**Kick-off: tracked solar panel cleaning robot**

A rental firm wants a radio-controlled, tracked robot that washes solar panels, so that its customers can clean roof and ground arrays without walking on them. Hirers have had ten minutes' instruction, and machines come back dirty and knocked about. We plan 200 a year, at a factory cost of no more than €4,500 each.

The robot must wash the full 1,134 mm width of a standard panel in one pass, at 45 m/min or more, and leave no running marks on the clean glass. Arrays tilt up to 15 degrees and are wet. It must climb them, and stay put with the power off. Panel clamps stand up to 10 mm above the glass. It must stop by itself at the edge of an array, and have an emergency stop that cuts the drives.

The supply is 24 V, to suit the firm's chargers, with 600 W of drive motors in all and 3 hours of washing on a charge. Electrics are to be IP54.

Water comes from a pump on the ground at up to 8 bar, through a hose of 8 mm bore and 13 mm outside. The hose hangs on the robot with up to 3 kg and drags with 30 N. A snag or a hand can load it with 100 N. The robot must be free to turn round and round without twisting the hose or running over it.

It travels in a trailer that takes 1.6 m of width, with the hose gear left out of account. The target mass is 55 kg. Two people carry it on to the array, so no single lift may exceed 50 kg, and each grip must take 300 N. It may come apart for carrying. Yard staff must be able to change a worn brush in half an hour with hand tools.

Processes and suppliers are open.

---

**Force on wet glass**

I size the drive for 66 kg: about 63 kg of machine, by a first estimate, and 3 kg of hose. On 15 degrees that pulls back with 66 x 9.81 x sin 15 = 168 N, and the hose adds 30 N, so the belts must find 198 N. The weight square to the glass is 625 N, so the tread needs a friction of 0.32 before the brushes drag.

The 600 W split into four motors of 150 W, two for the tracks and two for brushes. A track motor runs at 3,000 rpm. Through 20:1 it turns a 34-tooth T10 pulley at 150 rpm, and 340 mm a turn gives 51 m/min. A 30:1 gearbox would pull harder but give only 34 m/min, which misses the target. At 20:1 the rated 8.6 N m on a 54.1 mm pitch radius is 159 N a belt, or 318 N for both. If both brushes drag backward at their rated torque, 4.3 N m / 0.08 m = 54 N each, the demand is about 305 N and the friction 0.49. That is just within the rating, before the belts' own losses. A spring-applied brake on each track motor is there to hold the slope. It must hold 99 N x 0.0541 m = 5.4 N m at the pulley, which its order has yet to specify.

**One brush or two**

One roller ahead of the tracks would save about 11 kg, but the belts would then print the washed glass. I put a roller at each end, so that whichever way the robot drives, the last part of it to touch the panel is a brush. Each is 160 mm across and 1,280 mm long. It sits 6 mm off centre, which leaves 67 mm beyond the panel on the shorter side for steering error.

The simplest drive is a gearmotor on the outside of an end plate. The plates' outer faces stand 665 mm from the middle and the motor is 148 mm long. With the two units driven at opposite ends, the robot would be 1,626 mm wide, too much for the trailer. So the motor lies above the middle of the beam. A 12 mm shaft runs out to the end plate, where a toothed belt on two equal pulleys turns the roller at 300 rpm. The bristle tips move at 2.5 m/s, three times the travel speed.

The roller's PVC core is 1,272 mm long and grows by about 2.7 mm over 35 K, so the idle bearing can slide 3 mm outward in its housing. The cross bolts are sunk into the core, which leaves 2 mm of PVC under the head and 1 mm under the nut, backed by the end plugs. At the motor's peak of 9 N m each side bears some 175 N. On 1 x 6 mm that is 29 MPa, against about 50 MPa that PVC stands at 20 °C. Heated by the sun it stands much less, so the joint has to be tried hot at that torque; if the holes stretch, the core needs metal bushes there.

Each unit hangs on a 20 x 40 slotted aluminium profile. A bent carrier on the profile pivots between the cheeks of a mount on the cabinet. An M6 jack screw, 53 mm behind the pivot, moves the roller 2.6 mm a turn, from 20 mm down to 10 mm up, and six bolts clamp the setting. To take a unit off, one undoes the motor plug, two sensor plugs and a water coupling, then the jack screw and six bolts.

**Tracks that climb a clamp**

A belt running flat between two ground-level pulleys of this size would meet a 10 mm clamp at about 33 degrees, and anything higher more steeply. I raise the end pulleys, so that their tread passes 36 mm above the glass, and let the belt slope down at about 30 degrees to four small sprung road wheels a side. Eight wheels share the weight, about 80 N each on average. The belt is bought: polyurethane with a rough rubber back and a guide rib, which runs in grooves in pulleys and wheels and takes the side load on a slope.

Each pulley runs between two 12 mm aluminium beams. With about 250 N in each run of the belt, the drive shaft carries 500 N, or 250 N a bearing, against static ratings near 2.8 kN. Pulleys and wheels are acetal, which needs no coating and doesn't rust. The idler's axle slides in slots, 4 mm back and 12 mm forward, under two long screws.

**Keeping the hose off the brushes**

A hose from a fixed outlet could be run over at the first turn on the spot. I carry it on a tube that swings freely all round, with a rotary union on the swivel, so that it can't twist. The swivel stands over the rear of the cabinet, 834 mm from the robot's front edge, and the tube reaches 1,120 mm. Its underside is 279 mm up, over hoods that end at 170 mm.

At 100 N on the tip, the swivel sees 112 N m. Its two 6005 bearings have centres 32 mm apart, so each takes about 3,500 N, against a static rating of some 6.5 kN. The tube is 32 x 1.5 mm in 6061-T6. Its weakest place is the slot where the hose enters, with about 155 MPa against a yield near 275. I keep that moment off the 2 mm lid: two aluminium bars beneath it carry the pedestal to the rear wall and a partition.

**A wet room and two dry ones**

The cabinet is a 3 mm aluminium channel with welded end walls and partitions. The water parts lie in a drained bay at the rear, the drivers in the middle and the battery ahead. Leads leave the wet bay through two glands whose inserts have one hole for each lead. What is electric inside the bay is IP65 or better.

The battery holds 24 V x 58 Ah = 1,390 Wh. Each driver is limited to 16 A, so all four draw 64 A at most, under a 70 A fuse. Union, valve and push-in fittings are rated at 16 bar, and a relief valve opens at 9 bar. Black PA12 tube runs under the floor to a stainless spray bar on each brush unit.

**Making 200 a year**

The cost aim settles the structure. A cast chassis would need patterns or dies, to be paid back over 200 a year. Laser-cut and bent 5052 sheet, sawn profile and turned bar need no tools of their own. The hatch is vacuum-formed over a simple tool. The belt cover is the one injection moulding: a small tool for a closed shell 26 mm deep, 400 a year.

Track units, brush units and swivel are built on the bench. The track units are set on dowels and bolted to the tub, and the gearmotors go in from inside. Water parts and electrics follow, then the brush units, the lid and the boom. To change a roller, the yard takes off the idle end plate and one cross bolt, moves the feed tube aside, and slides the roller off its drive stub. The end plugs and the idle stub then move to the new roller. The belt drive stays on.

**Check against the brief**

- Washed width: met, 1,280 mm of bristle.
- Speed: met on the level, 51 m/min at rated motor speed. Uphill, with so little torque to spare, it is to be tested.
- No running marks: to be tested.
- Climbing 15 degrees: to be tested. The rated 318 N covers the 305 N only before the belts' losses, and grip on wet glass and the brakes' hold are unproven. The controller therefore turns the rollers against each other, so that their drags cancel and leave 198 N.
- Clamps of 10 mm: to be tested. With the brush at its lowest, the end plates clear the glass by 27 mm, and by 20 mm with the whole suspension up. If the body pitches through its full travel, that takes 8 mm more and leaves about 12 mm. Plates 6 mm deeper would leave only about 6 mm, and so would the rollers' cross bolts if they weren't sunk into the cores.
- Edge stop: to be tested. The sensors look 224 mm ahead of the end wheels. Stopping from full speed in that distance takes 1.6 m/s², which downhill needs a friction of 0.44 before any delay. If the wet tread doesn't give that, the sensors must move further ahead. On a roof, a safety line from above must keep the machine from falling, and that need is missed. Its anchorage, clear of boom and tracks, must turn freely, or the line winds round the machine; it has still to be worked out.
- Emergency stop: met. It opens the contactor and drops the brakes. Its button on the lid is out of reach on a roof, so the handset has one too. Two relays in the receiver open the same circuit without help from the controller, also when the signal fails.
- 24 V and 600 W: met, with four 24 V motors of 150 W.
- Three hours: to be tested. At an estimated 400 W the pack lasts 3.5 hours.
- IP54: to be tested.
- 8 bar: to be tested. Union, valve and push-in fittings are rated at 16 bar, but the crimped joints on the brush units are unproven. The gauge ends at 16 bar, and should carry no more than three quarters of that for long, or 12 bar. With one to 10 bar that would be 7.5 bar, less than the supply.
- Hose loads: tube and bearings hold 100 N, which covers the 3 kg and the 30 N. The tube's socket, the pedestal and its bars are to be tested, and so is the tube for fatigue at the ends of its slot.
- Hose kept clear: no twist, but to be tested for tangling. The robot's front corner is √(834² + 665²) = 1,067 mm from the swivel, so the tube reaches 1,120 mm. One of 976 mm would pass the front edge, but between about 31 and 43 degrees either side of forward its tip would lie inside that corner, and the hose could come to rest on the hood or the end plate.
- Trailer width: met, 1,405 mm over the drain elbow and the opposite belt cover.
- 55 kg: missed, at about 63 kg. The second brush unit accounts for more than the excess. Will the firm accept 63 kg?
- 50 kg lift: met by estimate, about 41 kg with both brush units off, or 200 N a grip. The 300 N on a grip is to be tested.
- Brush change in half an hour: to be tested.
- Hirers' use: to be tested. For carrying, they must undo and refit two jack screws and twelve bolts after ten minutes' instruction, and the machine must survive their dirt and knocks.
- €4,500: not costed. Sheet, stock profile, turned parts and bought drives serve it, but the parts list has to be priced before release.

Two more compromises remain. At work, with the roller set 15 to 20 mm below first touch, the spray fans don't meet on the glass, and the roller has to spread the water. Whether it leaves dry strips is still open; if so, the nozzles must stand at most 200 mm apart instead of 295. And the boom must be swung aside before the battery hatch opens.

The model that follows doesn't yet have the safety line and its anchorage, and they hold up its release.

design.py (build123d, millimetres) builds the pieces and their assembly, and ends with product, the parts list, where each made piece names the folder of its shop programs. Its other words: bodies: what moves as one, the first standing still; joins: how the copies of a body hold; joints: a tree, each at 0 in the pose drawn; stops: copies that meet at the end of a range; couples: gears, screws, belts and cables; followers: pushed along until they touch; rolls: how it runs on the floor; springs: their two ends; cables: drawn only; order: each copy with the way it comes from, and how far; show: about six seconds of the product at work; along: threaded on before the wire is fixed; carries: the load of its use; yearly: how many are made in a year; spec: the ratings, loads, sizes and flows of such a product; drives: what moves each axis; tools: tool points with their payload. Part 1 of 5:

FILE: design.py
"""Tracked solar panel cleaning robot: two belts, two roller brushes and a swinging hose boom. x forward, y left, z up."""

import math
from contextlib import contextmanager

from build123d import *


# ---------------------------------------------------------------- standard parts
PITCH = {3: 0.5, 4: 0.7, 5: 0.8, 6: 1, 8: 1.25, 10: 1.5, 18: 1.5, 9.73: 0.907, 13.16: 1.337}
TAP_DRILL = {3: 2.5, 4: 3.3, 5: 4.2, 6: 5, 10: 8.5, 18: 16.5, 9.73: 8.8, 13.16: 11.8}
CLEAR = {3: 3.4, 4: 4.5, 5: 5.5, 6: 6.6, 8: 8.5}
G8, G4 = 9.73, 13.16  # ISO 228 pipe threads G1/8 and G1/4
CLINCH = {3: (4.2, 6.3, 1.5), 5: (6.4, 8.7, 2), 6: (8.7, 11, 4)}  # hole, body, height
RIVET_NUT = (6, 9, 1)  # M4: hole, head, height of the head
BEARINGS = {6001: (12, 28, 8), 6002: (15, 32, 9), 6005: (25, 47, 12), 6805: (25, 37, 7)}  # ISO 15: bore, outside, width
SEAT, GRIP = 0.01, 0.02  # a k5 bearing seat stands this much over the bore, and an N7 housing this much under the ring
SLIP = 0.03  # a shaft that slides into a reamed bore is this much under it
LEAD = 0.5  # lead-in chamfer of shafts and bores
EDGE_BREAK = 0.3  # of cut edges that a hand meets, on pieces too long to tumble
LARGE_WASHERS = {5: (5.3, 15, 1.2), 6: (6.4, 18, 1.6)}  # ISO 7093
SMALL_WASHER = (4.3, 9, 0.8)  # ISO 7089 M4
SINK = 2.24  # ISO 10642 head, in screw diameters
POINT = 118  # drill point

# ---------------------------------------------------------------- cabinet
WALL = 3
TUB_X, TUB_Y = 320, 174  # half length, half width
TUB_LOW, TUB_TOP = 58, 203
FLOOR = TUB_LOW + WALL
PARTITIONS, PARTITION_T = (-153, 58), 2  # wet bay behind, electrics between, battery ahead
PASS_Y, PASS_Z, PASS_D, INLET_D = 70, 150, 30, 14  # cable ways between the two dry bays; the water tube's way through the lid
ENTRY_Y, ENTRY_M, ENTRY_HEX, ENTRY_BORE, ENTRY_NUT = 80, 32, 36, 23, 4  # two EN 62444 glands, M32 x 1.5, seal the leads that leave the wet bay
ENTRY_THREAD, ENTRY_NECK, ENTRY_CAP = 8, (5, 17), (9, 19, 24)  # from a gland's shoulder: its stud; its neck; the cap's mouth, the end of its thread and its top
ENTRY_SEAL, ENTRY_SEAL_SET, INSERT_D, INSERT_L = 1.5, 1.2, 27, 18  # a gland's sealing washer, free and squeezed; its insert, free
WET_LEADS = {  # each lead's diameter, and the radius and angle of its hole in the insert, from outboard toward the top
    "motor": (7, 7, 30), "brake": (4, 7, 190), "sensor": (4, 7, 240), "brush": (7, 7, -50),
    "valve": (4, 7, 120), "alarm": (3, 0, 0), "stop": (4, 7, 135), "aerial": (2.5, 7, 90),
}
INSERT_LEADS = {1: ("motor", "brake", "sensor", "brush", "valve", "alarm"), -1: ("motor", "brake", "sensor", "stop", "aerial")}  # left, right
LID_T, LID_GAP, LID_TOP, LID_SKIRT = 2, 0.6, 209, 20
LID_X, LID_Y = TUB_X + LID_GAP + LID_T, TUB_Y + RIVET_NUT[2] + LID_T
LID_SCREW_X, LID_SCREW_Z = 218, 196
FOAM, FOAM_SET, LID_FOAM = 3, 2, 6  # soft semi-closed EPDM, squeezed by a third at 8 kPa
BEARER_T, BEARER_H, BEARER_STEPS, BEARER_END_H, BEARER_SCREW_Z = 12, 20, (27, 8), 13.5, 194  # under the boom
GRIP_X, GRIP_SPAN, GRIP_Z, GRIP_OUT, GRIP_RISE, GRIP_D = -19, 180, 174, 47, 17, 24  # carry handles, inclined up and away from the belts
SOCKET_Y, SOCKET_Z, SOCKET_HOLE, SOCKET_PITCH = -135, 154, 22, 25  # brush sockets
BUTTON_Y, BUTTON_Z, PANEL_HOLE = 149, 148, 22.3
ALARM_Y, ALARM_Z = 92, 162  # alarm sounder on the rear wall
STOP_AT, AERIAL_AT, AERIAL = (-282, 100), (-232, 112), (26, 24, 12)  # on the lid, away from the brush shafts: emergency stop; aerial, its diameter, height and stud
GLAND_Y, GLAND_Z = 152, 74  # sensor cables

HATCH_X, HATCH_L, HATCH_W = 192, 232, 282
HATCH_LOW, HATCH_H, HATCH_BEVEL, HATCH_R, HATCH_T, HATCH_DRAFT = LID_TOP + FOAM_SET, 23, 8, 12, 2.5, 3
HATCH_HOLE_Z, HATCH_SKIN = 8, 0.06  # fixings, above the rim; what the formed sheet may stand proud on its free side
OPENING_L, OPENING_W = 208, 258  # in the lid
PULL_D, PULL_SPAN, PULL_OUT, PULL_R, PULL_THREAD = 8, 96, 32, 12, 9  # hatch handle
CATCH_PITCH = 26
KEEPER_X, KEEPER_PITCH = HATCH_X + HATCH_L / 2 + 4, 20  # two M3 screws hold the keeper from under the lid
STRIP = (196, 9, 2)  # behind the fittings of the hatch
HINGE_Y, HINGE_PITCH, HINGE_PIN, HINGE_FOOT, HATCH_OPEN = 80, 20, (72, 213), 54, 110  # the open hatch stays up on 25 degrees

BATTERY_X, BATTERY = HATCH_X, (186, 222, 88)  # 7S12P pack of 21700 cells
TRAY_T, TRAY_LIP, TRAY_FLARE, POST_X, POST_Y, STRAP_W = 2, 15, 5, 45, 118, 24  # the strap lies ahead of the handle
DRIVER, DRIVER_PITCH = (96, 62, 30), (84, 0)
DRIVERS = [(x, s * 130) for x in (-98, 4) for s in (1, -1)]  # track drivers, then brush drivers
BOARD_AT, BOARD, BOARD_PITCH, BOARD_LIFT = (-96, 0), (90, 130, 1.6), (80, 120), 10
BOARD_PLUGS = {  # where each lead plugs into the board
    "supply": (34, 0), "button": (36, 14), "contactor": (36, 26), "receiver": (36, -14),
    "front left sensor": (36, 42), "front right sensor": (36, -42), "rear left sensor": (-36, 42), "rear right sensor": (-36, -42),
    "left brake": (-36, 26), "right brake": (-36, -26), "alarm": (-36, 17), "valve": (-36, 8), "stop": (-36, -8),
    "left driver": (-16, 57), "right driver": (-16, -57), "rear driver": (16, 57), "front driver": (16, -57),
}
BUS_AT, FUSE_AT, CONTACTOR_AT, UNIT_PITCH = (-25, 0), (28, -48), (28, 48), 56
RECEIVER_Y, RECEIVER_Z, RECEIVER_PITCH = 0, 184, 50  # on the front partition, in the dry bay
MANIFOLD, MANIFOLD_Y, MANIFOLD_Z = (60, 44, 30), -44, 162
MANIFOLD_SCREWS, OUTLET_PITCH, WATER_BORE = [(-23, -15), (23, 15)], 30, 8
WATER_X, VALVE_L, ELBOW_H, ELBOW_REACH = -TUB_X + WALL + MANIFOLD[2] / 2, 42, 15.5, 23.5
TEE_H, TEE_ARM, RELIEF_L = 13, 14, 32  # ahead of the valve: the supply comes in from above, and the relief valve hangs below
RELIEF_PIPE, RELIEF_THREAD, RELIEF_HOLE = (9, 80), 7, 20  # bore and length of the pipe that takes its water out under the floor; how far it screws in; its grommet's hole
VALVE_Y = MANIFOLD_Y + MANIFOLD[0] / 2
INLET_Y = VALVE_Y + VALVE_L + TEE_H
BULKHEADS = [(-185, y) for y in (-55, -25)]  # to the front bar, to the rear bar
FEED_D, CLIP_T, CLIP_TAB = 8, 2, 9  # the water tube; a P-clip's band, and the distance from its screw to what it holds
CLIP_DROP, CLIP_REACH = FEED_D / 2 + CLIP_T, FEED_D / 2 + CLIP_TAB
CLIPS = [(x, y - CLIP_REACH) for (_, y), row in zip(BULKHEADS, ((-20, 292), (-292,))) for x in row]  # hose clips under the floor
DRAINS, DRAIN_D = [(x, y) for x in (-303, -167) for y in (-152, 15, 152)], 16  # along both ends of the wet bay

# ---------------------------------------------------------------- tracks
BELT_Y, BELT_W, BELT_TEETH = 239, 80, 141  # T10 belt, 1410 long
BELT_LAND, BELT_BACK, BELT_TOOTH = 0.85, 1.15, [(1.74, 2.5), (2.65, 0)]  # from the pitch line; half a tooth
RIB, RIB_PLAY = (10, 6, 6), (0.3, 0.7)  # K10 guide along the belt: foot, tip, height; its room beside and under the tip
TREAD_T, TREAD_DEEP, TREAD_LANES, TREAD_STUDS = 7, 1.5, 10, 176
PULLEY_X, PULLEY_Z, PULLEY_TEETH, PULLEY_W = 262.6, 98, 34, 82
PULLEY_PITCH_R, PULLEY_R = PULLEY_TEETH * 10 / (2 * math.pi), 53.19  # ISO 17396 T10
PULLEY_HOB, PULLEY_ROOT_R = (3, 14.5, -0.27), 1.6  # module, pressure angle and shift of gaps that take the T10 tooth; they are 4 deeper than the standard's
PULLEY_HOLES, PULLEY_HOLE, PULLEY_HOLE_AT, IDLER_BORE = range(30, 360, 60), 23, 31.5, 24  # inside the pulley
FLANGE_D, FLANGE_T, FLANGE_HOLE, FLANGE_SCREWS, FLANGE_SCREW_AT = 112, 3, 36, (60, 180, 300), 38
DRIVE_BORE, DRIVE_KEY, MOTOR_SHAFT, MOTOR_KEY = 25, (8, 7, 50), 14, (5, 5, 16)  # DIN 6885 keys
DRIVE_SHOULDER, PULLEY_PLAY = 34, 0.2  # the drive pulley lies between a shoulder and a collar of this size
DRIVE_KEYWAY, MOTOR_KEYWAY = (4, 3.3), (3, 2.3)  # depth in shaft and hub
BEAM_T, BEAM_H, BEAM_END, BEAM_R, BEAM_GAP = 12, 50, 296, 8, 90
BEAM_TAIL = 311  # the inner beam runs on to the gearmotor's screws
BEAM_IN, BEAM_OUT = BELT_Y - BEAM_GAP / 2, BELT_Y + BEAM_GAP / 2  # the faces toward the pulleys
PAD_T = BEAM_IN - BEAM_T - TUB_Y
SPACERS = [(-118, 12), (-67, -10), (-42, -10), (42, -10), (67, -10), (118, 12)]  # along the beam, above its middle; those at 67 stand 12 aside of the struts
CROSSBARS, CROSSBAR = [(-194, 12), (194, 12)], 16
SPACER_D, SPIGOT_D, SPIGOT_L, SPIGOT_DEEP = 12, 9, 1.8, 2.5  # the spigots locate one beam on the other
BEAM_WINDOWS, WINDOW_H, PAD_WINDOW = [(-156, 48), (0, 58), (156, 48)], 26, 32  # in the inner beam: place and length, and height; height in the pad
TRACK_PIN, PAD_PINS, CARRIER_PINS = (5, 22), [(s * 118, -12) for s in (1, -1)], [(s * 30, 0) for s in (1, -1)]  # solid ISO 2338 dowels, which plug their holes
PIN_SLOT = (8, 5.05)  # length, width: pad and seal carrier are pressed on their first dowel, and the second clocks them in a slot that points at it
TAKE_UP, TENSION_OUT, TENSION_L, IDLER_END = (-4, 12), 20, 60, 12
GEARBOX_SCREWS, GEARBOX_PILOT = [(a * 40, b * 15) for a in (1, -1) for b in (1, -1)], 40
GEARBOX_FLANGE, PILOT_ENTRY, SHAFT_SEAL = (96, 64, 8), 3, (25, 35, 4)  # the pilot reaches through the wall into the seal carrier
WHEELS_X, WHEEL_D, WHEEL_W = (-207, -79, 79, 207), 44, 76
WHEEL_Z = WHEEL_D / 2 + BELT_TOOTH[0][1] + BELT_LAND + BELT_BACK + TREAD_T
WASHER_T = 1.6
STRUT_SPAN, STRUT_D, STRUT_NECK, STRUT_FOOT = (BEAM_GAP + BEAM_T) / 2, 8, 9.6, (15, -7, 7.5)  # the foot: diameter, bottom and top from the axle
EYE_D, EYE_W, EYE_TOP, AXLE_FLOAT = 8.1, 10, 5.5, 0.4  # the axle floats in the struts' eyes, so that the two guides can't bind
STRUT_TRAVEL = (-3, 7)  # from where the robot's weight and 250 N of belt tension hold each wheel
BUSH_D, BUSH_L, BUSH_FLANGE, BUSH_Z = 10, 30, (15, 1), PULLEY_Z - BEAM_H / 2
SPRING_Z = WHEEL_Z + STRUT_FOOT[2]
SPRING_L = BUSH_Z - BUSH_FLANGE[1] - SPRING_Z
SPRING, END_SPRING = (13, 1.5, 8, 41.5), (15, 2.5, 6, 34.3)  # outside, wire, active coils, free length; the end wheels also keep the belt taut

# ---------------------------------------------------------------- brush unit, as it stands at the front
MOUNT_Y, MOUNT_END, MOUNT_LOW, MOUNT_TOP = 130, 416, 60, 112
MOUNT_SCREWS = [(s * 116, z) for s in (1, -1) for z in (74, 100)]
PIVOT, CLAMP_BOLTS = (404, 92), [(380, 92), (350, 72)]  # the unit turns on its foremost bolts
TILT_RANGE = (-8.4, 4.2)  # degrees, which set the roller from 20 down to 10 up
JACK_AT, JACK_L, JACK_TAB, JACK_TAB_Z = (351, 88), 40, (43, 32), 95  # holds the carrier's tail down
CHEEK_PLAY = 0.6  # a side, over the washers between the cheeks: room for four bends and the powder, which the bolts spring shut with about 200 N
CARRIER_X, CARRIER_Y, CARRIER_LOW, CARRIER_SCREW_Y = 338, MOUNT_Y - WALL - CHEEK_PLAY - LARGE_WASHERS[6][2], 61, 100
EAR_L, EAR_Z, EAR_BOLT_Y = 24, (70, 104), 111  # the cheeks turn in behind the rail, and are bolted through it
WING_Z, WING_X, WING_Y, WING_FOOT, WING_TOP = 87, (329, 371), 215, (134, 170), 111
WING_SCREWS = [(143, 103), (161, 103)]
WING_RELIEF = (340, 195)  # cut back beside the belt, for the take-up
SENSOR_Y, SENSOR, SENSOR_PITCH = 330, (18, 52, 20), 38  # under the rails: 51 outside the belts, 224 ahead of the end wheels
RAIL_X, RAIL_Z, RAIL_W, RAIL_H = 431, 90, 20, 40  # 20 x 40 profile, slot 6
RAIL_TOP, RAIL_FRONT, RAIL_BACK = RAIL_Z + RAIL_H / 2, RAIL_X + RAIL_W / 2, RAIL_X - RAIL_W / 2
RAIL_SLOT, RAIL_LIP = [(3.1, 0), (3.1, 1.6), (5.5, 1.6), (5.5, 3.4), (2.8, 6.1)], 1.6  # half width, depth
RAIL_CORES = (-RAIL_W / 2, RAIL_W / 2)
SPAN, PLATE_T = 660, 5  # half the width between the end plates
ROLLER_X, ROLLER_Z = 542, 80  # the bristles just meet the glass; for work the jack screw lowers them 15 to 20
ROLLER_D, ROLLER_L = 160, 1280  # the tufts are trimmed to this size, which leaves 8.5 to the hood
ROLLER_SHIFT = 6  # toward the drive end: the feed tube crosses the idle end in the 26 between tufts and plate
CORE_D, CORE_BORE, CORE_END, CORE_BOLT_Y = 63, 50, 636, 611
CORE_SEATS = (27, 26)  # from the axis: the cross bolt's head and nut are sunk, so that they turn no lower than the end plates
TUFT_RINGS, TUFT_W, TUFT_ROWS = 50, 24, 40
TUFT_PITCH = (ROLLER_L - TUFT_W) / (TUFT_RINGS - 1)
BRUSH_CENTRES, BRUSH_SLOPE, BRUSH_TEETH = 135, 32, 24  # HTD 5M belt, 390 long
SHAFT_X = ROLLER_X - BRUSH_CENTRES * math.cos(math.radians(BRUSH_SLOPE))
SHAFT_Z = ROLLER_Z + BRUSH_CENTRES * math.sin(math.radians(BRUSH_SLOPE))
SHAFT_D, SHAFT_FLAT, FLAT_L = 12, 5, 20
PLATE_TOP, PLATE_NOSE, PLATE_BELLY, EAR_R = 170, 642, 33, 31
HAND_SLOT = (558, 140, 82, 24)
CORNER_X, CORNER_BOLT_Y, CORNER_LEGS, CORNER_H = 462, 600, (31, 70), 38
ROLLER_SCREWS, ROLLER_SCREW_TURN = (42, 26), -14
HOUSING_D, HOUSING_L, PLATE_BORE = 60, 11, 22
PILOT_D, PILOT_BOSS, PILOT_L, PILOT_FLANGE, PILOT_PCD = 56, 34, 18, 7, 46  # housing of the pulley shaft
PILOT_SLIDE = 1  # it slides this far either way on its screws, to set the belt
COVER_DEEP, COVER_WALL, COVER_POSTS, COVER_POST_D, COVER_DRAFT = 26, 2.5, (40, 95), 9.5, 1
BRUSH_PULLEY_W, BRUSH_PULLEY_GAP, BRUSH_HUB = 21, 1.5, 16.5
BRUSH_KEY, BRUSH_KEYWAY = (4, 4, 12), (2.5, 1.8)  # DIN 6885
ROLLER_FLOAT = (1, 3)  # inward, outward: the idle bearing slides in its housing as the core grows in the sun
COUPLING_D, COUPLING_L, COUPLING_SCREWS = 24, 40, (6, 14, 26, 34)
BRUSH_MOTOR_D, BRUSH_MOTOR_L, MOTOR_FACE, MOTOR_OUT, MOTOR_PCD, MOTOR_PILOT = 65, 148, 25, 27, 46, 30
BRACKET_X, BRACKET_FOOT, BRACKET_SCREW_Y, BRACKET_SCREW_X = (382, 439), 30, MOTOR_FACE + 20, (392, RAIL_X)
JOINT_Y = SPAN - PILOT_L - 1 - COUPLING_L / 2  # where the transfer shaft meets the pulley shaft
TRANSFER_L = JOINT_Y - MOTOR_FACE - MOTOR_OUT - 1
HOOD_T, HOOD_FRONT, HOOD_LIP, HOOD_HEEL, HOOD_HEEL_Y = 1.5, 613, 9, 92, 580
HOOD_RIDGE = RAIL_FRONT + PLATE_TOP - RAIL_TOP
HOOD_TAB, HOOD_TAB_H, HOOD_SCREWS, HOOD_SCREW_Z = (506, 602), 16, (512, 596), 160.5
HOOD_HEEL_SCREWS = (-565, -490, -260, 260, 490)  # the first two also hold the feed hose
BAR_X, BAR_Z, BAR_D, BAR_WALL, BAR_END = 624, 151, 14, 2, 5
NOZZLES, NOZZLE_TILT = [k * 295 for k in range(-2, 3)], 15
FEED_Y, STEM_D, STEM_L, STEM_THREAD, STEM_IN = -645, 8, 29, 8, 4
DRAIN_AT = (459, 116)  # drain elbow of the rear unit
COUPLER_Y, COUPLER_D, COUPLER_SPACER = -285, 14, (5.3, 10, 10)  # the unit's water coupling stands off the rail's back, where a hand reaches it ahead of the belt
COUPLER_X, COUPLER_Z = RAIL_BACK - COUPLER_SPACER[2] - CLIP_T - COUPLER_D / 2, RAIL_Z + RAIL_CORES[0] - CLIP_TAB - COUPLER_D / 2

# ---------------------------------------------------------------- boom
BOOM_X, BOOM_Z, BOOM_TURN = -192, 295, 23.4
PEDESTAL_L, PEDESTAL_W, PEDESTAL_H, PEDESTAL_T, PEDESTAL_FOOT = 88, 90, 56, 3, 16
PEDESTAL_HOLES, PEDESTAL_PITCH, PEDESTAL_HOLE = (6, 4), (13.3, 10), 7
PEDESTAL_SCREW_X, PEDESTAL_SCREW_Y = 24, 55
PEDESTAL_SCREWS = [(a * PEDESTAL_SCREW_X, b * PEDESTAL_SCREW_Y) for a in (1, -1) for b in (1, -1)]
DOUBLER = (84, 78, 5)  # welded under the pedestal's top
SPINDLE_FLANGE, SPINDLE_PCD, SPINDLE_L, SPINDLE_HOLE = (62, 6), 48, 70, 32.3
SPINDLE_Z = LID_TOP + PEDESTAL_H - PEDESTAL_T - DOUBLER[2] - SPINDLE_FLANGE[1]
HUB_D, HUB_H, HUB_FLAT, HUB_RECESS = 70, 46, 29.5, 1
HUB_LOW = BOOM_Z - HUB_H / 2
SOCKET_D, SOCKET_END, SOCKET_DEEP, SOCKET_PIN_AT, SOCKET_PIN = 37, 87, 45, 73, (4, 36)
SOCKET_BOLTS = (15, 9.5)  # across and up: four screws in its floor hold it to the hub and clock it
TUBE_D, TUBE_WALL, TUBE_END, TUBE_SLOT = 32, 1.5, 1120, (142, 226, 15)  # the tip passes outside the front corners, which are 1067 from the swivel
HOSE_D, HOSE_START, UNION_D, UNION_PORT = 13, 78, 40, 332
HOSE_DIVE, HOSE_HANG, HOSE_TAIL = [(96, 37), (185, 20), (225, 0)], [(40, 52), (165, 40)], 20  # corners on the way into the tube; radius and angle of the free end's bends; its straight
HOSE_BEND, WRAP_T, WRAP_PITCH, WRAP_SEAM = 40, 0.7, 25, 2.4  # a spiral wrap guards the hose wherever it is bare, and against the slot's edge
ANCHOR_M, ANCHOR_THREAD, ANCHOR_HEX, FERRULE = 18, 8, (22, 6), (16, 20)  # the hose's two lengths are crimped on an anchor inside the tip

HANDSET_AT, STICKS, DECK_H, PANEL_H = (205, 8), [(-24, s * 48) for s in (1, -1)], 66, 60

# ================================================================ features
UP, DOWN, FORE, AFT, LEFT, RIGHT = (0, 0, 1), (0, 0, -1), (1, 0, 0), (-1, 0, 0), (0, 1, 0), (0, -1, 0)
ON, UNDER = (Align.CENTER, Align.CENTER, Align.MIN), (Align.CENTER, Align.CENTER, Align.MAX)


def at(origin, z=UP, x=None):
    """A place whose z axis points along z."""
    return Location(Plane(origin, x_dir=x or (LEFT if abs(Vector(z).X) > 0.5 else FORE), z_dir=z))


def polar(r, degrees):
    return r * math.cos(math.radians(degrees)), r * math.sin(math.radians(degrees))


def corners(length, width):
    return [(a * length / 2, b * width / 2) for a in (1, -1) for b in (1, -1)]


def on_circle(pcd):
    return [polar(pcd / 2, 45 + 90 * k) for k in range(4)]


def steps(start, *lands, lead=LEAD, inside=False):
    """Radius and height of the corners of a stepped shaft or bore, from (diameter, end) of each land; every open corner has a lead-in."""
    points, way = [], -1 if inside else 1
    for k, (d, end) in enumerate(lands):
        for z, beside, turn in ((start, k - 1, 1), (end, k + 1, -1)):
            rise = way * (d - lands[beside][0]) / 2 if 0 <= beside < len(lands) else math.inf
            if not d or not lead or rise < 2 * lead:
                points.append((d / 2, z))
            else:
                points += [(d / 2 - way * lead, z), (d / 2, z + turn * lead)][::turn]
        start = end
    return points


def half_section(outside, inside=None):
    """Half the section of a round piece about z."""
    with BuildSketch(Plane.XZ) as section:
        Polygon(*outside, *(inside or [(0, outside[0][1]), (0, outside[-1][1])])[::-1], align=None)
    return section.sketch


def folded(plane, points, t, radius=None):
    """The section of bent sheet: one face follows the points, and the metal lies to their left. The inside radius is t unless given."""
    path = [Vector(p) for p in points]
    ways = [(b - a).normalized() for a, b in zip(path, path[1:])]
    sides = [Vector(-w.Y, w.X) for w in ways]
    mitres = [sides[0], *((a + b) / (1 + a.dot(b)) for a, b in zip(sides, sides[1:])), sides[-1]]
    other = [p + m * t for p, m in zip(path, mitres)]
    with BuildSketch(plane) as section:
        Polygon(*[(p.X, p.Y) for p in path + other[::-1]], align=None)
        for k in range(1, len(path) - 1):
            inner, outer = (other[k], path[k]) if ways[k - 1].cross(ways[k]).Z > 0 else (path[k], other[k])
            for corner, r in ((inner, radius or t), (outer, (radius or t) + t)):
                fillet(section.vertices().sort_by_distance(corner)[0], r)
    return section.sketch


def holes(places, d, depth):
    """Cuts plain holes, down from each place."""
    with Locations(*places):
        Cylinder(d / 2, depth, align=UNDER, mode=Mode.SUBTRACT)


def drilled(places, d, depth):
    """Cuts blind holes that end in the drill's point."""
    holes(places, d, depth)
    with Locations(*places), Locations((0, 0, -depth)):
        Cone(0, d / 2, d / 2 / math.tan(math.radians(POINT / 2)), align=UNDER, mode=Mode.SUBTRACT)


def drill_depth(m, thread):
    return math.ceil(thread + 3 * PITCH[m])


def tapped(places, m, thread):
    """Cuts blind tapped holes."""
    holes(places, m, thread)
    drilled(places, TAP_DRILL[m], drill_depth(m, thread))


def sunk(places, m, depth):
    """Cuts clearance holes with an ISO 10642 countersink."""
    holes(places, CLEAR[m], depth)
    with Locations(*places):
        Cone(CLEAR[m] / 2, SINK * m / 2, (SINK * m - CLEAR[m]) / 2, align=UNDER, mode=Mode.SUBTRACT)


def lead_in(places, d, size):
    """Chamfers the mouths of bores."""
    with Locations(*places):
        Cone(d / 2, d / 2 + size, size, align=UNDER, mode=Mode.SUBTRACT)


def block(x, y, z, mode=Mode.ADD):
    """Adds or cuts a box between limits."""
    with Locations((min(x), min(y), min(z))):
        Box(abs(x[1] - x[0]), abs(y[1] - y[0]), abs(z[1] - z[0]), align=Align.MIN, mode=mode)


def hexagon(across, z=0):
    with BuildSketch(Plane.XY.offset(z)) as section:
        RegularPolygon(across / 2, 6, major_radius=False)
    return section.sketch


class Loop:
    """The pitch line of a belt, clockwise round wheels (x, y, radius), from where it leaves the first."""

    def __init__(self, wheels):
        self.runs = []
        pairs = list(zip(wheels, wheels[1:] + wheels[:1]))
        normals = [math.atan2(b[1] - a[1], b[0] - a[0]) + math.acos((a[2] - b[2]) / math.dist(a[:2], b[:2])) for a, b in pairs]
        for (a, b), normal, following in zip(pairs, normals, normals[1:] + normals[:1]):
            self.runs.append((math.sqrt(math.dist(a[:2], b[:2]) ** 2 - (a[2] - b[2]) ** 2), a, normal, False))
            self.runs.append(((normal - following) % math.tau * b[2], b, normal, True))
        self.length = sum(run[0] for run in self.runs)

    def point(self, s, out):
        s %= self.length
        for length, (x, y, r), normal, wraps in self.runs:
            if s <= length + 1e-9:
                angle, along = (normal - s / r, 0) if wraps else (normal, s)
                return x + (r + out) * math.cos(angle) + along * math.sin(angle), y + (r + out) * math.sin(angle) - along * math.cos(angle)
            s -= length

    def smooth(self, out, z=0):
        with BuildSketch(Plane.XY.offset(z)) as face:
            with BuildLine():
                s = 0
                for length, _, _, wraps in self.runs:
                    ends = [self.point(s + length * f, out) for f in (0, 0.5, 1)]
                    ThreePointArc(*ends) if wraps else Line(ends[0], ends[2])
                    s += length
            make_face()
        return face.sketch

    def toothed(self, count, tooth, shift=0):
        """tooth: its corners, along the belt and outside the pitch line."""
        corners_ = [self.point((k + shift) * self.length / count + along, out) for k in range(count) for along, out in tooth]
        return Sketch([Face(Wire.make_polygon(corners_[::-1]))])


def belt_tooth(half, land):
    return [(-along, -land - deep) for along, deep in half[::-1]] + [(along, -land - deep) for along, deep in half]


WHEEL_PITCH_R = WHEEL_D / 2 + BELT_TOOTH[0][1] + BELT_LAND
TRACK = Loop([(-PULLEY_X, PULLEY_Z, PULLEY_PITCH_R), (PULLEY_X, PULLEY_Z, PULLEY_PITCH_R), (WHEELS_X[-1], WHEEL_Z, WHEEL_PITCH_R), (WHEELS_X[0], WHEEL_Z, WHEEL_PITCH_R)])
BRUSH_PITCH_R = BRUSH_TEETH * 5 / math.tau
BRUSH_LOOP = Loop([(0, 0, BRUSH_PITCH_R), (BRUSH_CENTRES, 0, BRUSH_PITCH_R)])

# ================================================================ cabinet
def side_wall(points, s):
    return [at((x, s * TUB_Y, z), (0, s, 0)) for x, z in points]


def along_y(centre, pitch):
    return [(centre[0], centre[1] + s * pitch / 2) for s in (1, -1)]


TRACK_SCREWS = [(x, PULLEY_Z + z) for x, z in SPACERS]
MOTOR_SCREWS = [(x - PULLEY_X, PULLEY_Z + z) for x, z in GEARBOX_SCREWS]
TRACK_PINS = PAD_PINS + [(x - PULLEY_X, z) for x, z in CARRIER_PINS]
GRIP_SCREWS = [(GRIP_X + s * GRIP_SPAN / 2, GRIP_Z) for s in (1, -1)]
LID_SCREWS = [(s * LID_SCREW_X, LID_SCREW_Z) for s in (1, -1)]
POSTS = along_y((BATTERY_X + POST_X, 0), 2 * POST_Y)
STANDOFFS = [(BOARD_AT[0] + x, BOARD_AT[1] + y) for x, y in corners(*BOARD_PITCH)]
DRIVER_SCREWS = [(x + s * DRIVER_PITCH[0] / 2, y) for x, y in DRIVERS for s in (1, -1)]
UNIT_SCREWS = [p for centre in (BUS_AT, FUSE_AT, CONTACTOR_AT) for p in along_y(centre, UNIT_PITCH)]


def make_tub(brushed=True):
    """Floor and sides in one channel; the end walls and partitions are welded into it."""
    with BuildPart() as tub:
        extrude(folded(Plane.YZ, [(-TUB_Y, TUB_TOP), (-TUB_Y, TUB_LOW), (TUB_Y, TUB_LOW), (TUB_Y, TUB_TOP)], WALL), TUB_X, both=True)
        for s in (1, -1):
            for points, d in ((TRACK_SCREWS + GRIP_SCREWS, CLEAR[6]), (MOTOR_SCREWS, CLEAR[5]), (LID_SCREWS, RIVET_NUT[0]), ([(-PULLEY_X, PULLEY_Z)], GEARBOX_PILOT + 1)):
                holes(side_wall(points, s), d, WALL)
            holes(side_wall([(x, PULLEY_Z + z) for x, z in TRACK_PINS], s), TRACK_PIN[0] + 0.3, WALL)
        for points, d in ((POSTS, CLEAR[6]), (STANDOFFS, CLINCH[3][0]), (DRIVER_SCREWS + UNIT_SCREWS, CLEAR[4]), (BULKHEADS, 14.3), (CLIPS, CLINCH[5][0]), (DRAINS, DRAIN_D)):
            holes([(x, y, FLOOR) for x, y in points], d, WALL)
        holes([(WATER_X, INLET_Y, FLOOR)], RELIEF_HOLE, WALL)
        if brushed:  # the drains, and the outer rim of both ends; the inner one lies in the weld
            lead_in([at((x, y, TUB_LOW), DOWN) for x, y in DRAINS], DRAIN_D, EDGE_BREAK)
            ends = tub.edges().filter_by(lambda e: abs(e.center().X) > TUB_X - 1)
            chamfer(ends.filter_by(lambda e: e.center().Z < FLOOR - 1 or abs(e.center().Y) > TUB_Y - 1), EDGE_BREAK)
    return tub.part


def cross_wall():
    """The inside of the tub, across: y of the product along x, height along y."""
    with BuildSketch() as wall:
        with Locations((0, FLOOR)):
            Rectangle(2 * (TUB_Y - WALL), TUB_TOP - FLOOR, align=(Align.CENTER, Align.MIN))
        fillet(wall.vertices().group_by(Axis.Y)[0], WALL)
    return wall.sketch


WALL_WING_SCREWS = [(s * y, z) for s in (1, -1) for y, z in WING_SCREWS]
SOCKET_SCREWS = [(SOCKET_Y + y, SOCKET_Z + z) for y, z in corners(SOCKET_PITCH, SOCKET_PITCH)]
GLANDS = [(s * GLAND_Y, GLAND_Z) for s in (1, -1)]
END_WALL_HOLES = [(MOUNT_SCREWS, CLINCH[6][0]), (WALL_WING_SCREWS, CLINCH[5][0]), (GLANDS, 12.3), ([(SOCKET_Y, SOCKET_Z)], SOCKET_HOLE + 0.3), (SOCKET_SCREWS, CLEAR[3])]
BEARER_SCREWS = [(s * PEDESTAL_SCREW_Y, BEARER_SCREW_Z) for s in (1, -1)]


def make_front_wall():
    with BuildPart() as wall:
        extrude(cross_wall(), -WALL)
        for points, d in END_WALL_HOLES + [([(BUTTON_Y, BUTTON_Z)], PANEL_HOLE)]:
            holes(points, d, WALL)
    return wall.part


def make_rear_wall():
    with BuildPart() as wall:  # seen from behind
        extrude(cross_wall(), -WALL)
        water = [(x - MANIFOLD_Y, MANIFOLD_Z + z) for x, z in MANIFOLD_SCREWS]
        for points, d in END_WALL_HOLES + [([(-ALARM_Y, ALARM_Z), (-MANIFOLD_Y, MANIFOLD_Z)], PANEL_HOLE), (water, CLEAR[5])]:
            holes(points, d, WALL)
        sunk(BEARER_SCREWS, 4, WALL)
    return wall.part


def partition(way_y, way_d, screws, m):
    with BuildPart() as wall:
        extrude(cross_wall(), -PARTITION_T)
        holes([(s * way_y, PASS_Z) for s in (1, -1)], way_d, PARTITION_T)
        holes(screws, CLEAR[m], PARTITION_T)
    return wall.part


def make_partition():
    return partition(ENTRY_Y, ENTRY_M + 0.3, BEARER_SCREWS, 4)


def make_radio_partition():
    return partition(PASS_Y, PASS_D, [(RECEIVER_Y + s * RECEIVER_PITCH / 2, RECEIVER_Z) for s in (1, -1)], 3)


BEARER_X, BEARER_LOW, BEARER_THREADS = (WALL - TUB_X, PARTITIONS[0]), LID_TOP - LID_T - BEARER_H, (9, 9)
BEARER_TOP_HOLES = [at((BOOM_X + s * PEDESTAL_SCREW_X, BEARER_H, 0), LEFT) for s in (1, -1)]
BEARER_END_HOLES = [at((x, BEARER_SCREW_Z - BEARER_LOW, 0), way) for x, way in zip(BEARER_X, (AFT, FORE))]


def make_boom_bearer():
    """Spans the wet bay under the lid, so that the walls carry the boom and the lid doesn't. Its ends step down under the gasket; +y is up."""
    rear, front = BEARER_X
    with BuildPart() as bearer:
        block(BEARER_X, (0, BEARER_END_H), (-BEARER_T / 2, BEARER_T / 2))
        block((rear + BEARER_STEPS[0], front - BEARER_STEPS[1]), (0, BEARER_H), (-BEARER_T / 2, BEARER_T / 2))
        tapped(BEARER_TOP_HOLES, 5, BEARER_THREADS[0])
        tapped(BEARER_END_HOLES, 4, BEARER_THREADS[1])
    return bearer.part


HINGE_SCREWS = [s * HINGE_Y + k * HINGE_PITCH / 2 for s in (1, -1) for k in (1, -1)]
KEEPER_SCREWS = along_y((KEEPER_X, 0), KEEPER_PITCH)


def make_lid(brushed=True):
    """Its top face lies on z = 0."""
    bend = 2 * LID_T
    with BuildPart() as lid:
        for plane, half, length in ((Plane.YZ, LID_Y, LID_X), (Plane.XZ, LID_X, LID_Y)):
            extrude(folded(plane, [(half, -LID_SKIRT), (half, 0), (-half, 0), (-half, -LID_SKIRT)], LID_T), length - bend, both=True)
        for s in (1, -1):  # the skirts run on, and close the corners
            block((0.2 - LID_X, LID_X - 0.2), (s * LID_Y, s * (LID_Y - LID_T)), (-LID_SKIRT, -bend - 0.5))
            block((s * LID_X, s * (LID_X - LID_T)), (LID_T + 0.5 - LID_Y, LID_Y - LID_T - 0.5), (-LID_SKIRT, -bend - 0.5))
        with BuildSketch():
            with Locations((HATCH_X, 0)):
                RectangleRounded(OPENING_L, OPENING_W, 8)
        extrude(amount=-LID_T, mode=Mode.SUBTRACT)
        holes([(BOOM_X + x, y) for x, y in PEDESTAL_SCREWS], CLEAR[5], LID_T)
        holes([(HINGE_FOOT, y) for y in HINGE_SCREWS], CLINCH[3][0], LID_T)
        holes(KEEPER_SCREWS, CLEAR[3], LID_T)
        for point, d in (((WATER_X, INLET_Y), INLET_D), (STOP_AT, PANEL_HOLE), (AERIAL_AT, AERIAL[2] + 0.3)):
            holes([point], d, LID_T)
        holes([at((x, s * LID_Y, z - LID_TOP), (0, s, 0)) for x, z in LID_SCREWS for s in (1, -1)], CLEAR[4], LID_T)
        if brushed:  # the skirts' lower edges and outer corners
            lower = lid.edges().group_by(Axis.Z)[0].filter_by(lambda e: e.length > LID_SKIRT)
            upright = lid.edges().filter_by(Axis.Z).filter_by(lambda e: abs(e.center().X) > LID_X - 1 and e.length > LID_SKIRT / 2)
            chamfer(lower + upright, EDGE_BREAK)
    return lid.part


def make_lid_gasket():
    """Its cross strip lies on the partition, and shuts the wet bay off from the electrics."""
    with BuildPart() as gasket:
        with BuildSketch():
            RectangleRounded(2 * TUB_X, 2 * TUB_Y, 1)
            RectangleRounded(2 * TUB_X - 16, 2 * TUB_Y - 16, 2, mode=Mode.SUBTRACT)
            with Locations((PARTITIONS[0] + PARTITION_T / 2, 0)):
                Rectangle(8, 2 * TUB_Y - 8)
            with Locations(*KEEPER_SCREWS):
                Circle(3.5, mode=Mode.SUBTRACT)
        extrude(amount=LID_FOAM)
    return gasket.part


def make_hatch_gasket():
    with BuildPart() as gasket:
        with BuildSketch():
            RectangleRounded(HATCH_L + 1, HATCH_W + 1, HATCH_R)
            RectangleRounded(OPENING_L + 6, OPENING_W + 6, 8, mode=Mode.SUBTRACT)
        extrude(amount=FOAM)
    return gasket.part


def hatch_form(wall):
    """The hatch's outside, or with its wall, the tool that it is drawn over."""
    lean, skirt = math.tan(math.radians(HATCH_DRAFT)), HATCH_H - HATCH_BEVEL
    mitre = wall * math.tan(math.radians(22.5))
    levels = [(0, wall), (skirt - mitre, wall + (skirt - mitre) * lean), (HATCH_H - wall, HATCH_BEVEL + skirt * lean + mitre)]
    with BuildPart() as form:
        for z, inset in levels:
            with BuildSketch(Plane.XY.offset(z)):
                RectangleRounded(HATCH_L - 2 * inset, HATCH_W - 2 * inset, HATCH_R - inset)
        loft(ruled=True)
    return form.part


def hatch_wall(end, y, out=0):
    """A place on the hatch's front (1) or rear (-1) wall, looking outward."""
    normal = (end * math.cos(math.radians(HATCH_DRAFT)), 0, math.sin(math.radians(HATCH_DRAFT)))
    return at((end * (HATCH_L / 2 - HATCH_HOLE_Z * math.tan(math.radians(HATCH_DRAFT))), y, HATCH_HOLE_Z), normal, (0, end, 0)) * Pos(0, 0, out)


HATCH_HOLES = [(1, s * PULL_SPAN / 2, 4) for s in (1, -1)] + [(1, s * CATCH_PITCH / 2, 3) for s in (1, -1)] + [(-1, y, 3) for y in HINGE_SCREWS]


def make_hatch():
    """Vacuum-formed."""
    with BuildPart() as hatch:
        add(hatch_form(0))
        add(hatch_form(HATCH_T), mode=Mode.SUBTRACT)
        for end, y, m in HATCH_HOLES:
            holes([hatch_wall(end, y, 1)], CLEAR[m], HATCH_T + 2)
    return hatch.part


STRIP_HOLES = [(y, m) for _, y, m in HATCH_HOLES]


def make_hatch_strip():
    """Spreads the handle's and the hinges' loads along the plastic wall; one pattern serves both ends."""
    with BuildPart() as strip:
        with BuildSketch():
            RectangleRounded(*STRIP[:2], 2)
        extrude(amount=STRIP[2])
        for y, m in STRIP_HOLES:
            holes([(y, 0, STRIP[2])], CLEAR[m], STRIP[2])
    return strip.part


def make_hatch_handle():
    with BuildPart() as handle:
        with BuildLine(Plane.XZ) as path:
            FilletPolyline((-PULL_SPAN / 2, 0), (-PULL_SPAN / 2, PULL_OUT), (PULL_SPAN / 2, PULL_OUT), (PULL_SPAN / 2, 0), radius=PULL_R)
        with BuildSketch():
            with Locations((-PULL_SPAN / 2, 0)):
                Circle(PULL_D / 2)
        sweep(path=path.line)
        tapped([at((s * PULL_SPAN / 2, 0, 0), DOWN) for s in (1, -1)], 4, PULL_THREAD)
    return handle.part


def make_battery_tray():
    """Its low lips lean outward, and lead the pack in."""
    half = BATTERY[0] / 2 + TRAY_T
    with BuildPart() as tray:
        extrude(folded(Plane.XZ, [(-half - TRAY_FLARE, TRAY_LIP), (-half, 0), (half, 0), (half + TRAY_FLARE, TRAY_LIP)], TRAY_T), POST_Y + 10, both=True)
        holes([(POST_X, s * POST_Y, TRAY_T) for s in (1, -1)], SPIGOT_D + 0.3, TRAY_T)
    return tray.part


def make_battery_pad():
    with BuildPart() as pad:
        with BuildSketch():
            RectangleRounded(BATTERY[0] - 10, BATTERY[1] - 10, 8)
        extrude(amount=FOAM)
    return pad.part


def make_battery_strap():
    with BuildPart() as strap:
        with BuildSketch():
            RectangleRounded(STRAP_W, 2 * POST_Y + 20, 6)
        extrude(amount=WALL)
        holes([(0, s * POST_Y, WALL) for s in (1, -1)], SPIGOT_D + 0.3, WALL)
    return strap.part


PORT_THREAD, MANIFOLD_THREAD, MANIFOLD_BORE_L = 9, 11, 52

def make_manifold():
    """One G1/4 inlet at -x, two G1/4 outlets above, a G1/8 gauge port below."""
    length, width, deep = MANIFOLD
    with BuildPart() as manifold:
        Box(length, width, deep, align=UNDER)
        inlet = at((-length / 2, 0, -deep / 2), AFT)
        drilled([inlet], WATER_BORE, MANIFOLD_BORE_L)
        tapped([inlet, *(at((s * OUTLET_PITCH / 2, 0, 0)) for s in (1, -1))], G4, PORT_THREAD)
        tapped([at((0, 0, -deep), DOWN)], G8, PORT_THREAD + 1)
        tapped([at((x, -y, -deep), DOWN) for x, y in MANIFOLD_SCREWS], 5, MANIFOLD_THREAD)
    return manifold.part


def make_controller_board():
    with BuildPart() as board:
        Box(*BOARD, align=ON)
        holes([(x, y, BOARD[2]) for x, y in corners(*BOARD_PITCH)], 3.2, BOARD[2])
    return board.part


# ================================================================ tracks
IDLER_SLOT, IDLER_SLOT_AT = (TAKE_UP[1] - TAKE_UP[0] + IDLER_END + 0.5, IDLER_END + 0.5), (PULLEY_X + sum(TAKE_UP) / 2, 0)
OUTER_RELIEF, OUTER_THROUGH, INNER_THROUGH = (24, 1), 19, 32


def track_beam(tail):
    """What all four beams share. The face toward the pulleys lies on z = 0, and +y is up."""
    with BuildPart() as beam:
        with BuildSketch():
            with Locations(((BEAM_END - tail) / 2, 0)):
                RectangleRounded(BEAM_END + tail, BEAM_H, BEAM_R)
            with Locations(IDLER_SLOT_AT):
                SlotOverall(*IDLER_SLOT, mode=Mode.SUBTRACT)
        extrude(amount=-BEAM_T)
        holes(SPACERS + CROSSBARS, CLEAR[6], BEAM_T)
        holes(SPACERS, SPIGOT_D, SPIGOT_DEEP)
        holes([at((x, BEAM_H / 2, -BEAM_T / 2), LEFT) for x in WHEELS_X], BUSH_D, BEAM_H)
        holes([at((BEAM_END, 0, -BEAM_T / 2), FORE)], CLEAR[5], BEAM_END - PULLEY_X)
    return beam.part


def make_left_outer_beam():
    _, outside, width = BEARINGS[6002]
    with BuildPart() as beam:
        add(track_beam(BEAM_END))
        for d, depth in ((outside - GRIP, width), (OUTER_RELIEF[0], width + OUTER_RELIEF[1]), (OUTER_THROUGH, BEAM_T)):
            holes([(-PULLEY_X, 0)], d, depth)
    return beam.part


def make_right_outer_beam():
    with BuildPart() as beam:
        add(mirror(make_left_outer_beam(), about=Plane.XZ, mode=Mode.PRIVATE))
    return beam.part


def make_right_inner_beam():
    _, outside, width = BEARINGS[6805]
    with BuildPart() as beam:
        add(track_beam(BEAM_TAIL))
        holes([(-PULLEY_X, 0)], outside - GRIP, width)
        holes([(-PULLEY_X, 0)], INNER_THROUGH, BEAM_T)
        holes([(x - PULLEY_X, y) for x, y in GEARBOX_SCREWS], 5, BEAM_T)
        holes(TRACK_PINS, TRACK_PIN[0], BEAM_T)
        with BuildSketch():
            for x, length in BEAM_WINDOWS:
                with Locations((x, 0)):
                    SlotOverall(length, WINDOW_H)
        extrude(amount=-BEAM_T, mode=Mode.SUBTRACT)
    return beam.part


def make_left_inner_beam():
    with BuildPart() as beam:
        add(mirror(make_right_inner_beam(), about=Plane.XZ, mode=Mode.PRIVATE))
    return beam.part


def hole_and_slot(pins):
    """Cuts the seats of two dowels that lie in line along x."""
    holes(pins[:1], TRACK_PIN[0], PAD_T)
    with BuildSketch() as slot:
        with Locations(pins[1]):
            SlotOverall(*PIN_SLOT)
    extrude(slot.sketch, -PAD_T, mode=Mode.SUBTRACT)


def make_track_pad():
    with BuildPart() as pad:  # between the inner beam and the tub
        with BuildSketch():
            RectangleRounded(2 * SPACERS[-1][0] + 24, BEAM_H - 2, 6)
            RectangleRounded(BEAM_WINDOWS[1][1], PAD_WINDOW, 6, mode=Mode.SUBTRACT)
            with GridLocations(SPACERS[-1][0] + SPACERS[-2][0], 0, 2, 1):
                RectangleRounded(WINDOW_H, PAD_WINDOW, 6, mode=Mode.SUBTRACT)
        extrude(amount=-PAD_T)
        holes(SPACERS, PAD_T, PAD_T)
        hole_and_slot(PAD_PINS)
    return pad.part


CARRIER_BORES = [(GEARBOX_PILOT, PILOT_ENTRY), (SHAFT_SEAL[1], PILOT_ENTRY + SHAFT_SEAL[2]), (30, PAD_T)]


def make_seal_carrier():
    """Pinned to the inner beam, it centres the gearbox and the seal on the drive shaft. The face on the tub lies on z = 0."""
    with BuildPart() as carrier:
        with BuildSketch():
            RectangleRounded(GEARBOX_FLANGE[0], BEAM_H, BEAM_R)
        extrude(amount=-PAD_T)
        for d, depth in CARRIER_BORES:
            holes([(0, 0)], d, depth)
        for (d, _), top in zip(CARRIER_BORES, (0, PILOT_ENTRY)):
            lead_in([(0, 0, -top)], d, 0.4)
        holes(GEARBOX_SCREWS, CLEAR[5], PAD_T)
        hole_and_slot(CARRIER_PINS)
    return carrier.part


SPACER_SHAPE, SPACER_THREAD = steps(-SPIGOT_L, (SPIGOT_D - 0.05, 0), (SPACER_D, BEAM_GAP), (SPIGOT_D - 0.05, BEAM_GAP + SPIGOT_L), lead=0.3), 17


def make_spacer():
    with BuildPart() as spacer:
        revolve(half_section(SPACER_SHAPE), Axis.Z)
        tapped([at((0, 0, BEAM_GAP + SPIGOT_L)), at((0, 0, -SPIGOT_L), DOWN)], 6, SPACER_THREAD)
    return spacer.part


def make_crossbar():
    with BuildPart() as bar:
        Box(CROSSBAR, CROSSBAR, BEAM_GAP, align=ON)
        tapped([at((0, 0, BEAM_GAP)), at((0, 0, 0), DOWN)], 6, SPACER_THREAD)
    return bar.part


def grooved(outside, pitch_r):
    """The outline of a wheel with the groove that the belt's guide runs in."""
    (foot, tip, high), (beside, under), r = RIB, RIB_PLAY, outside[1][0]
    root, half = pitch_r - BELT_LAND - high - under, tip / 2 + beside
    mouth = half + (r - root) * (foot - tip) / 2 / high
    return outside[:2] + [(r, -mouth), (root, -half), (root, half), (r, mouth)] + outside[2:]


PULLEY_SHAPE = grooved(steps(-PULLEY_W / 2, (2 * PULLEY_R, PULLEY_W / 2)), PULLEY_PITCH_R)
DRIVE_PULLEY_BORE = steps(-PULLEY_W / 2, (DRIVE_BORE, PULLEY_W / 2), inside=True)
IDLER_SEAT, IDLER_FIT = PULLEY_W / 2 - BEARINGS[6002][2], BEARINGS[6002][1] - 0.09  # tight, as warm plastic needs
IDLER_PULLEY_BORE = steps(-PULLEY_W / 2, (IDLER_FIT, -IDLER_SEAT), (IDLER_BORE, IDLER_SEAT), (IDLER_FIT, PULLEY_W / 2), inside=True)
LIGHTENING = [(*polar(PULLEY_HOLE_AT, a), PULLEY_W / 2) for a in PULLEY_HOLES]
FLANGE_TAPS, FLANGE_THREAD = [at((*polar(FLANGE_SCREW_AT, a), s * PULLEY_W / 2), (0, 0, s)) for a in FLANGE_SCREWS for s in (1, -1)], 9


def tooth_gaps():
    """One gap faces +x."""
    module, angle, shift = PULLEY_HOB
    pitch_r, lean = module * PULLEY_TEETH / 2, math.radians(angle)
    base, root, flank = pitch_r * math.cos(lean), pitch_r - module * (1.25 - shift), []
    for r in (root, base, (base + PULLEY_R) / 2, PULLEY_R + 0.2):
        roll = math.acos(min(1, base / r))
        half = (math.pi / 2 - 2 * shift * math.tan(lean)) / PULLEY_TEETH + math.tan(roll) - roll - math.tan(lean) + lean
        flank.append(polar(r, math.degrees(half)))
    with BuildSketch() as gap:
        with BuildLine():
            FilletPolyline((root, 0), (root, flank[0][1]), flank[1], radius=PULLEY_ROOT_R)
            ThreePointArc(*flank[1:])
            Line(flank[3], (PULLEY_R + 1, 0))
            mirror(about=Plane.XZ)
        make_face()
    with BuildSketch() as gaps:
        with PolarLocations(0, PULLEY_TEETH):
            add(gap.sketch)
    return gaps.sketch


def track_pulley(bore):
    with BuildPart() as pulley:
        revolve(half_section(PULLEY_SHAPE, bore), Axis.Z)
        extrude(tooth_gaps(), PULLEY_W, both=True, mode=Mode.SUBTRACT)
        holes(LIGHTENING, PULLEY_HOLE, PULLEY_W)
        tapped(FLANGE_TAPS, 3, FLANGE_THREAD)
    return pulley.part


def make_drive_pulley():
    with BuildPart() as pulley:
        add(track_pulley(DRIVE_PULLEY_BORE))
        block((0, DRIVE_BORE / 2 + DRIVE_KEYWAY[1]), (-DRIVE_KEY[0] / 2, DRIVE_KEY[0] / 2), (-PULLEY_W, PULLEY_W), Mode.SUBTRACT)
    return pulley.part


def make_idler_pulley():
    return track_pulley(IDLER_PULLEY_BORE)


def make_pulley_flange():
    with BuildPart() as flange:
        Cylinder(FLANGE_D / 2, FLANGE_T, align=ON)
        holes([(0, 0, FLANGE_T)], FLANGE_HOLE, FLANGE_T)
        sunk([(*polar(FLANGE_SCREW_AT, a), FLANGE_T) for a in FLANGE_SCREWS], 3, FLANGE_T)
    return flange.part


# The track's shafts have their origin in the middle of the belt, with z pointing away from the cabinet.
HALF_GAP, COLLAR_AT = BEAM_GAP / 2, PULLEY_W / 2 + PULLEY_PLAY
DRIVE_START, DRIVE_END = TUB_Y + PILOT_ENTRY + 0.5 - BELT_Y, HALF_GAP + BEARINGS[6002][2]
DRIVE_SHAFT_SHAPE = steps(DRIVE_START, (25 + SEAT, -HALF_GAP), (28, 1 - HALF_GAP), (DRIVE_SHOULDER, -PULLEY_W / 2), (DRIVE_BORE - SLIP, COLLAR_AT), (15 - SEAT, DRIVE_END - 0.3))
DRIVE_SOCKET, DRIVE_SOCKET_KEYED, DRIVE_THREAD = 25, 20, 13
COLLAR_SHAPE, COLLAR_BORE = steps(COLLAR_AT, (DRIVE_SHOULDER, HALF_GAP - 1), (19, HALF_GAP), lead=0.3), steps(COLLAR_AT, (15.1, HALF_GAP), lead=0.3, inside=True)


def make_drive_shaft():
    """The end screw clamps the outer bearing and the collar to it; undone, it lets the outer beam slide off."""
    with BuildPart() as shaft:
        revolve(half_section(DRIVE_SHAFT_SHAPE), Axis.Z)
        drilled([at((0, 0, DRIVE_START), DOWN)], MOTOR_SHAFT, DRIVE_SOCKET)
        lead_in([at((0, 0, DRIVE_START), DOWN)], MOTOR_SHAFT, LEAD)
        tapped([(0, 0, DRIVE_SHAFT_SHAPE[-1][1])], 6, DRIVE_THREAD)
        block((0, MOTOR_SHAFT / 2 + MOTOR_KEYWAY[1]), (-MOTOR_KEY[0] / 2, MOTOR_KEY[0] / 2), (DRIVE_START, DRIVE_START + DRIVE_SOCKET_KEYED), Mode.SUBTRACT)
        with BuildSketch(Plane.YZ.offset(DRIVE_BORE / 2 - DRIVE_KEYWAY[0])):
            SlotOverall(DRIVE_KEY[2], DRIVE_KEY[0], rotation=90)
        extrude(amount=DRIVE_KEY[1], mode=Mode.SUBTRACT)
    return shaft.part


def make_pulley_collar():
    with BuildPart() as collar:
        revolve(half_section(COLLAR_SHAPE, COLLAR_BORE), Axis.Z)
    return collar.part


def both_ends(*lands):
    """A shaft that is alike at both ends, from its lands outward of the middle."""
    inward = [(d, -end) for (d, _), (_, end) in zip(lands[:0:-1], lands[-2::-1])]
    return steps(-lands[-1][1], *inward, *lands)


IDLER_AXLE_SHAPE = both_ends((17, IDLER_SEAT), (15 + SEAT, HALF_GAP - 0.1), (IDLER_END, HALF_GAP + BEAM_T + 1.5))


def make_idler_axle():
    with BuildPart() as axle:
        revolve(half_section(IDLER_AXLE_SHAPE), Axis.Z)
        holes([at((IDLER_END / 2, 0, s * STRUT_SPAN), FORE) for s in (1, -1)], 5, IDLER_END)
    return axle.part


WHEEL_SEAT, WHEEL_HOLE = WHEEL_W / 2 - BEARINGS[6001][2], 24
WHEEL_FIT = BEARINGS[6001][1] - 0.09  # tight, as warm plastic needs; the wheel is also shut in between its bearings
WHEEL_SHAPE = grooved(steps(-WHEEL_W / 2, (WHEEL_D, WHEEL_W / 2), lead=1), WHEEL_PITCH_R)
WHEEL_BORE = steps(-WHEEL_W / 2, (WHEEL_FIT, -WHEEL_SEAT), (WHEEL_HOLE, WHEEL_SEAT), (WHEEL_FIT, WHEEL_W / 2), inside=True)
AXLE_END, AXLE_THREAD = STRUT_SPAN + EYE_W / 2 + AXLE_FLOAT, 10
WHEEL_AXLE_SHAPE = both_ends((14, WHEEL_SEAT), (12 + SEAT, WHEEL_W / 2 + 1), (10.5, STRUT_SPAN - EYE_W / 2 - AXLE_FLOAT), (EYE_D - 0.15, AXLE_END))


def make_road_wheel():
    with BuildPart() as wheel:
        revolve(half_section(WHEEL_SHAPE, WHEEL_BORE), Axis.Z)
    return wheel.part


def make_wheel_axle():
    with BuildPart() as axle:
        revolve(half_section(WHEEL_AXLE_SHAPE), Axis.Z)
        tapped([at((0, 0, s * AXLE_END), (0, 0, s)) for s in (1, -1)], 5, AXLE_THREAD)
    return axle.part


STRUT_STEM, STRUT_THREAD = STRUT_D - 0.05, 10
STRUT_SHOULDER = BUSH_Z - BUSH_FLANGE[1] - STRUT_TRAVEL[1] - WHEEL_Z
STRUT_TOP = BUSH_Z - BUSH_FLANGE[1] + BUSH_L - STRUT_TRAVEL[0] - WHEEL_Z
STRUT_SHAPE = steps(STRUT_FOOT[1], STRUT_FOOT[::2], (STRUT_NECK, STRUT_SHOULDER), (STRUT_STEM, STRUT_TOP), lead=0.3)


def make_strut():
    """The axle lies in its eye, along x. Its shoulder stops under the bush, and the washer on its end stops on top of it."""
    with BuildPart() as strut:
        revolve(half_section(STRUT_SHAPE), Axis.Z)
        for s in (1, -1):
            block((s * EYE_W / 2, s * STRUT_FOOT[0]), (-STRUT_FOOT[0], STRUT_FOOT[0]), (STRUT_FOOT[1], EYE_TOP), Mode.SUBTRACT)
        holes([at((EYE_W / 2, 0, 0), FORE)], EYE_D, EYE_W)
        tapped([(0, 0, STRUT_TOP)], 4, STRUT_THREAD)
    return strut.part


def coil(outside, wire, *_):
    with BuildPart() as spring:
        Cylinder(outside / 2, SPRING_L, align=ON)
        holes([(0, 0, SPRING_L)], outside - 2 * wire, SPRING_L)
    return spring.part


def make_spring():
    """3.6 N/mm, 38 N as it stands."""
    return coil(*SPRING)


def make_end_spring():
    """29 N/mm, 96 N as it stands. The taut belt ties a track's two end wheels together: as one rises, the other takes up the slack."""
    return coil(*END_SPRING)
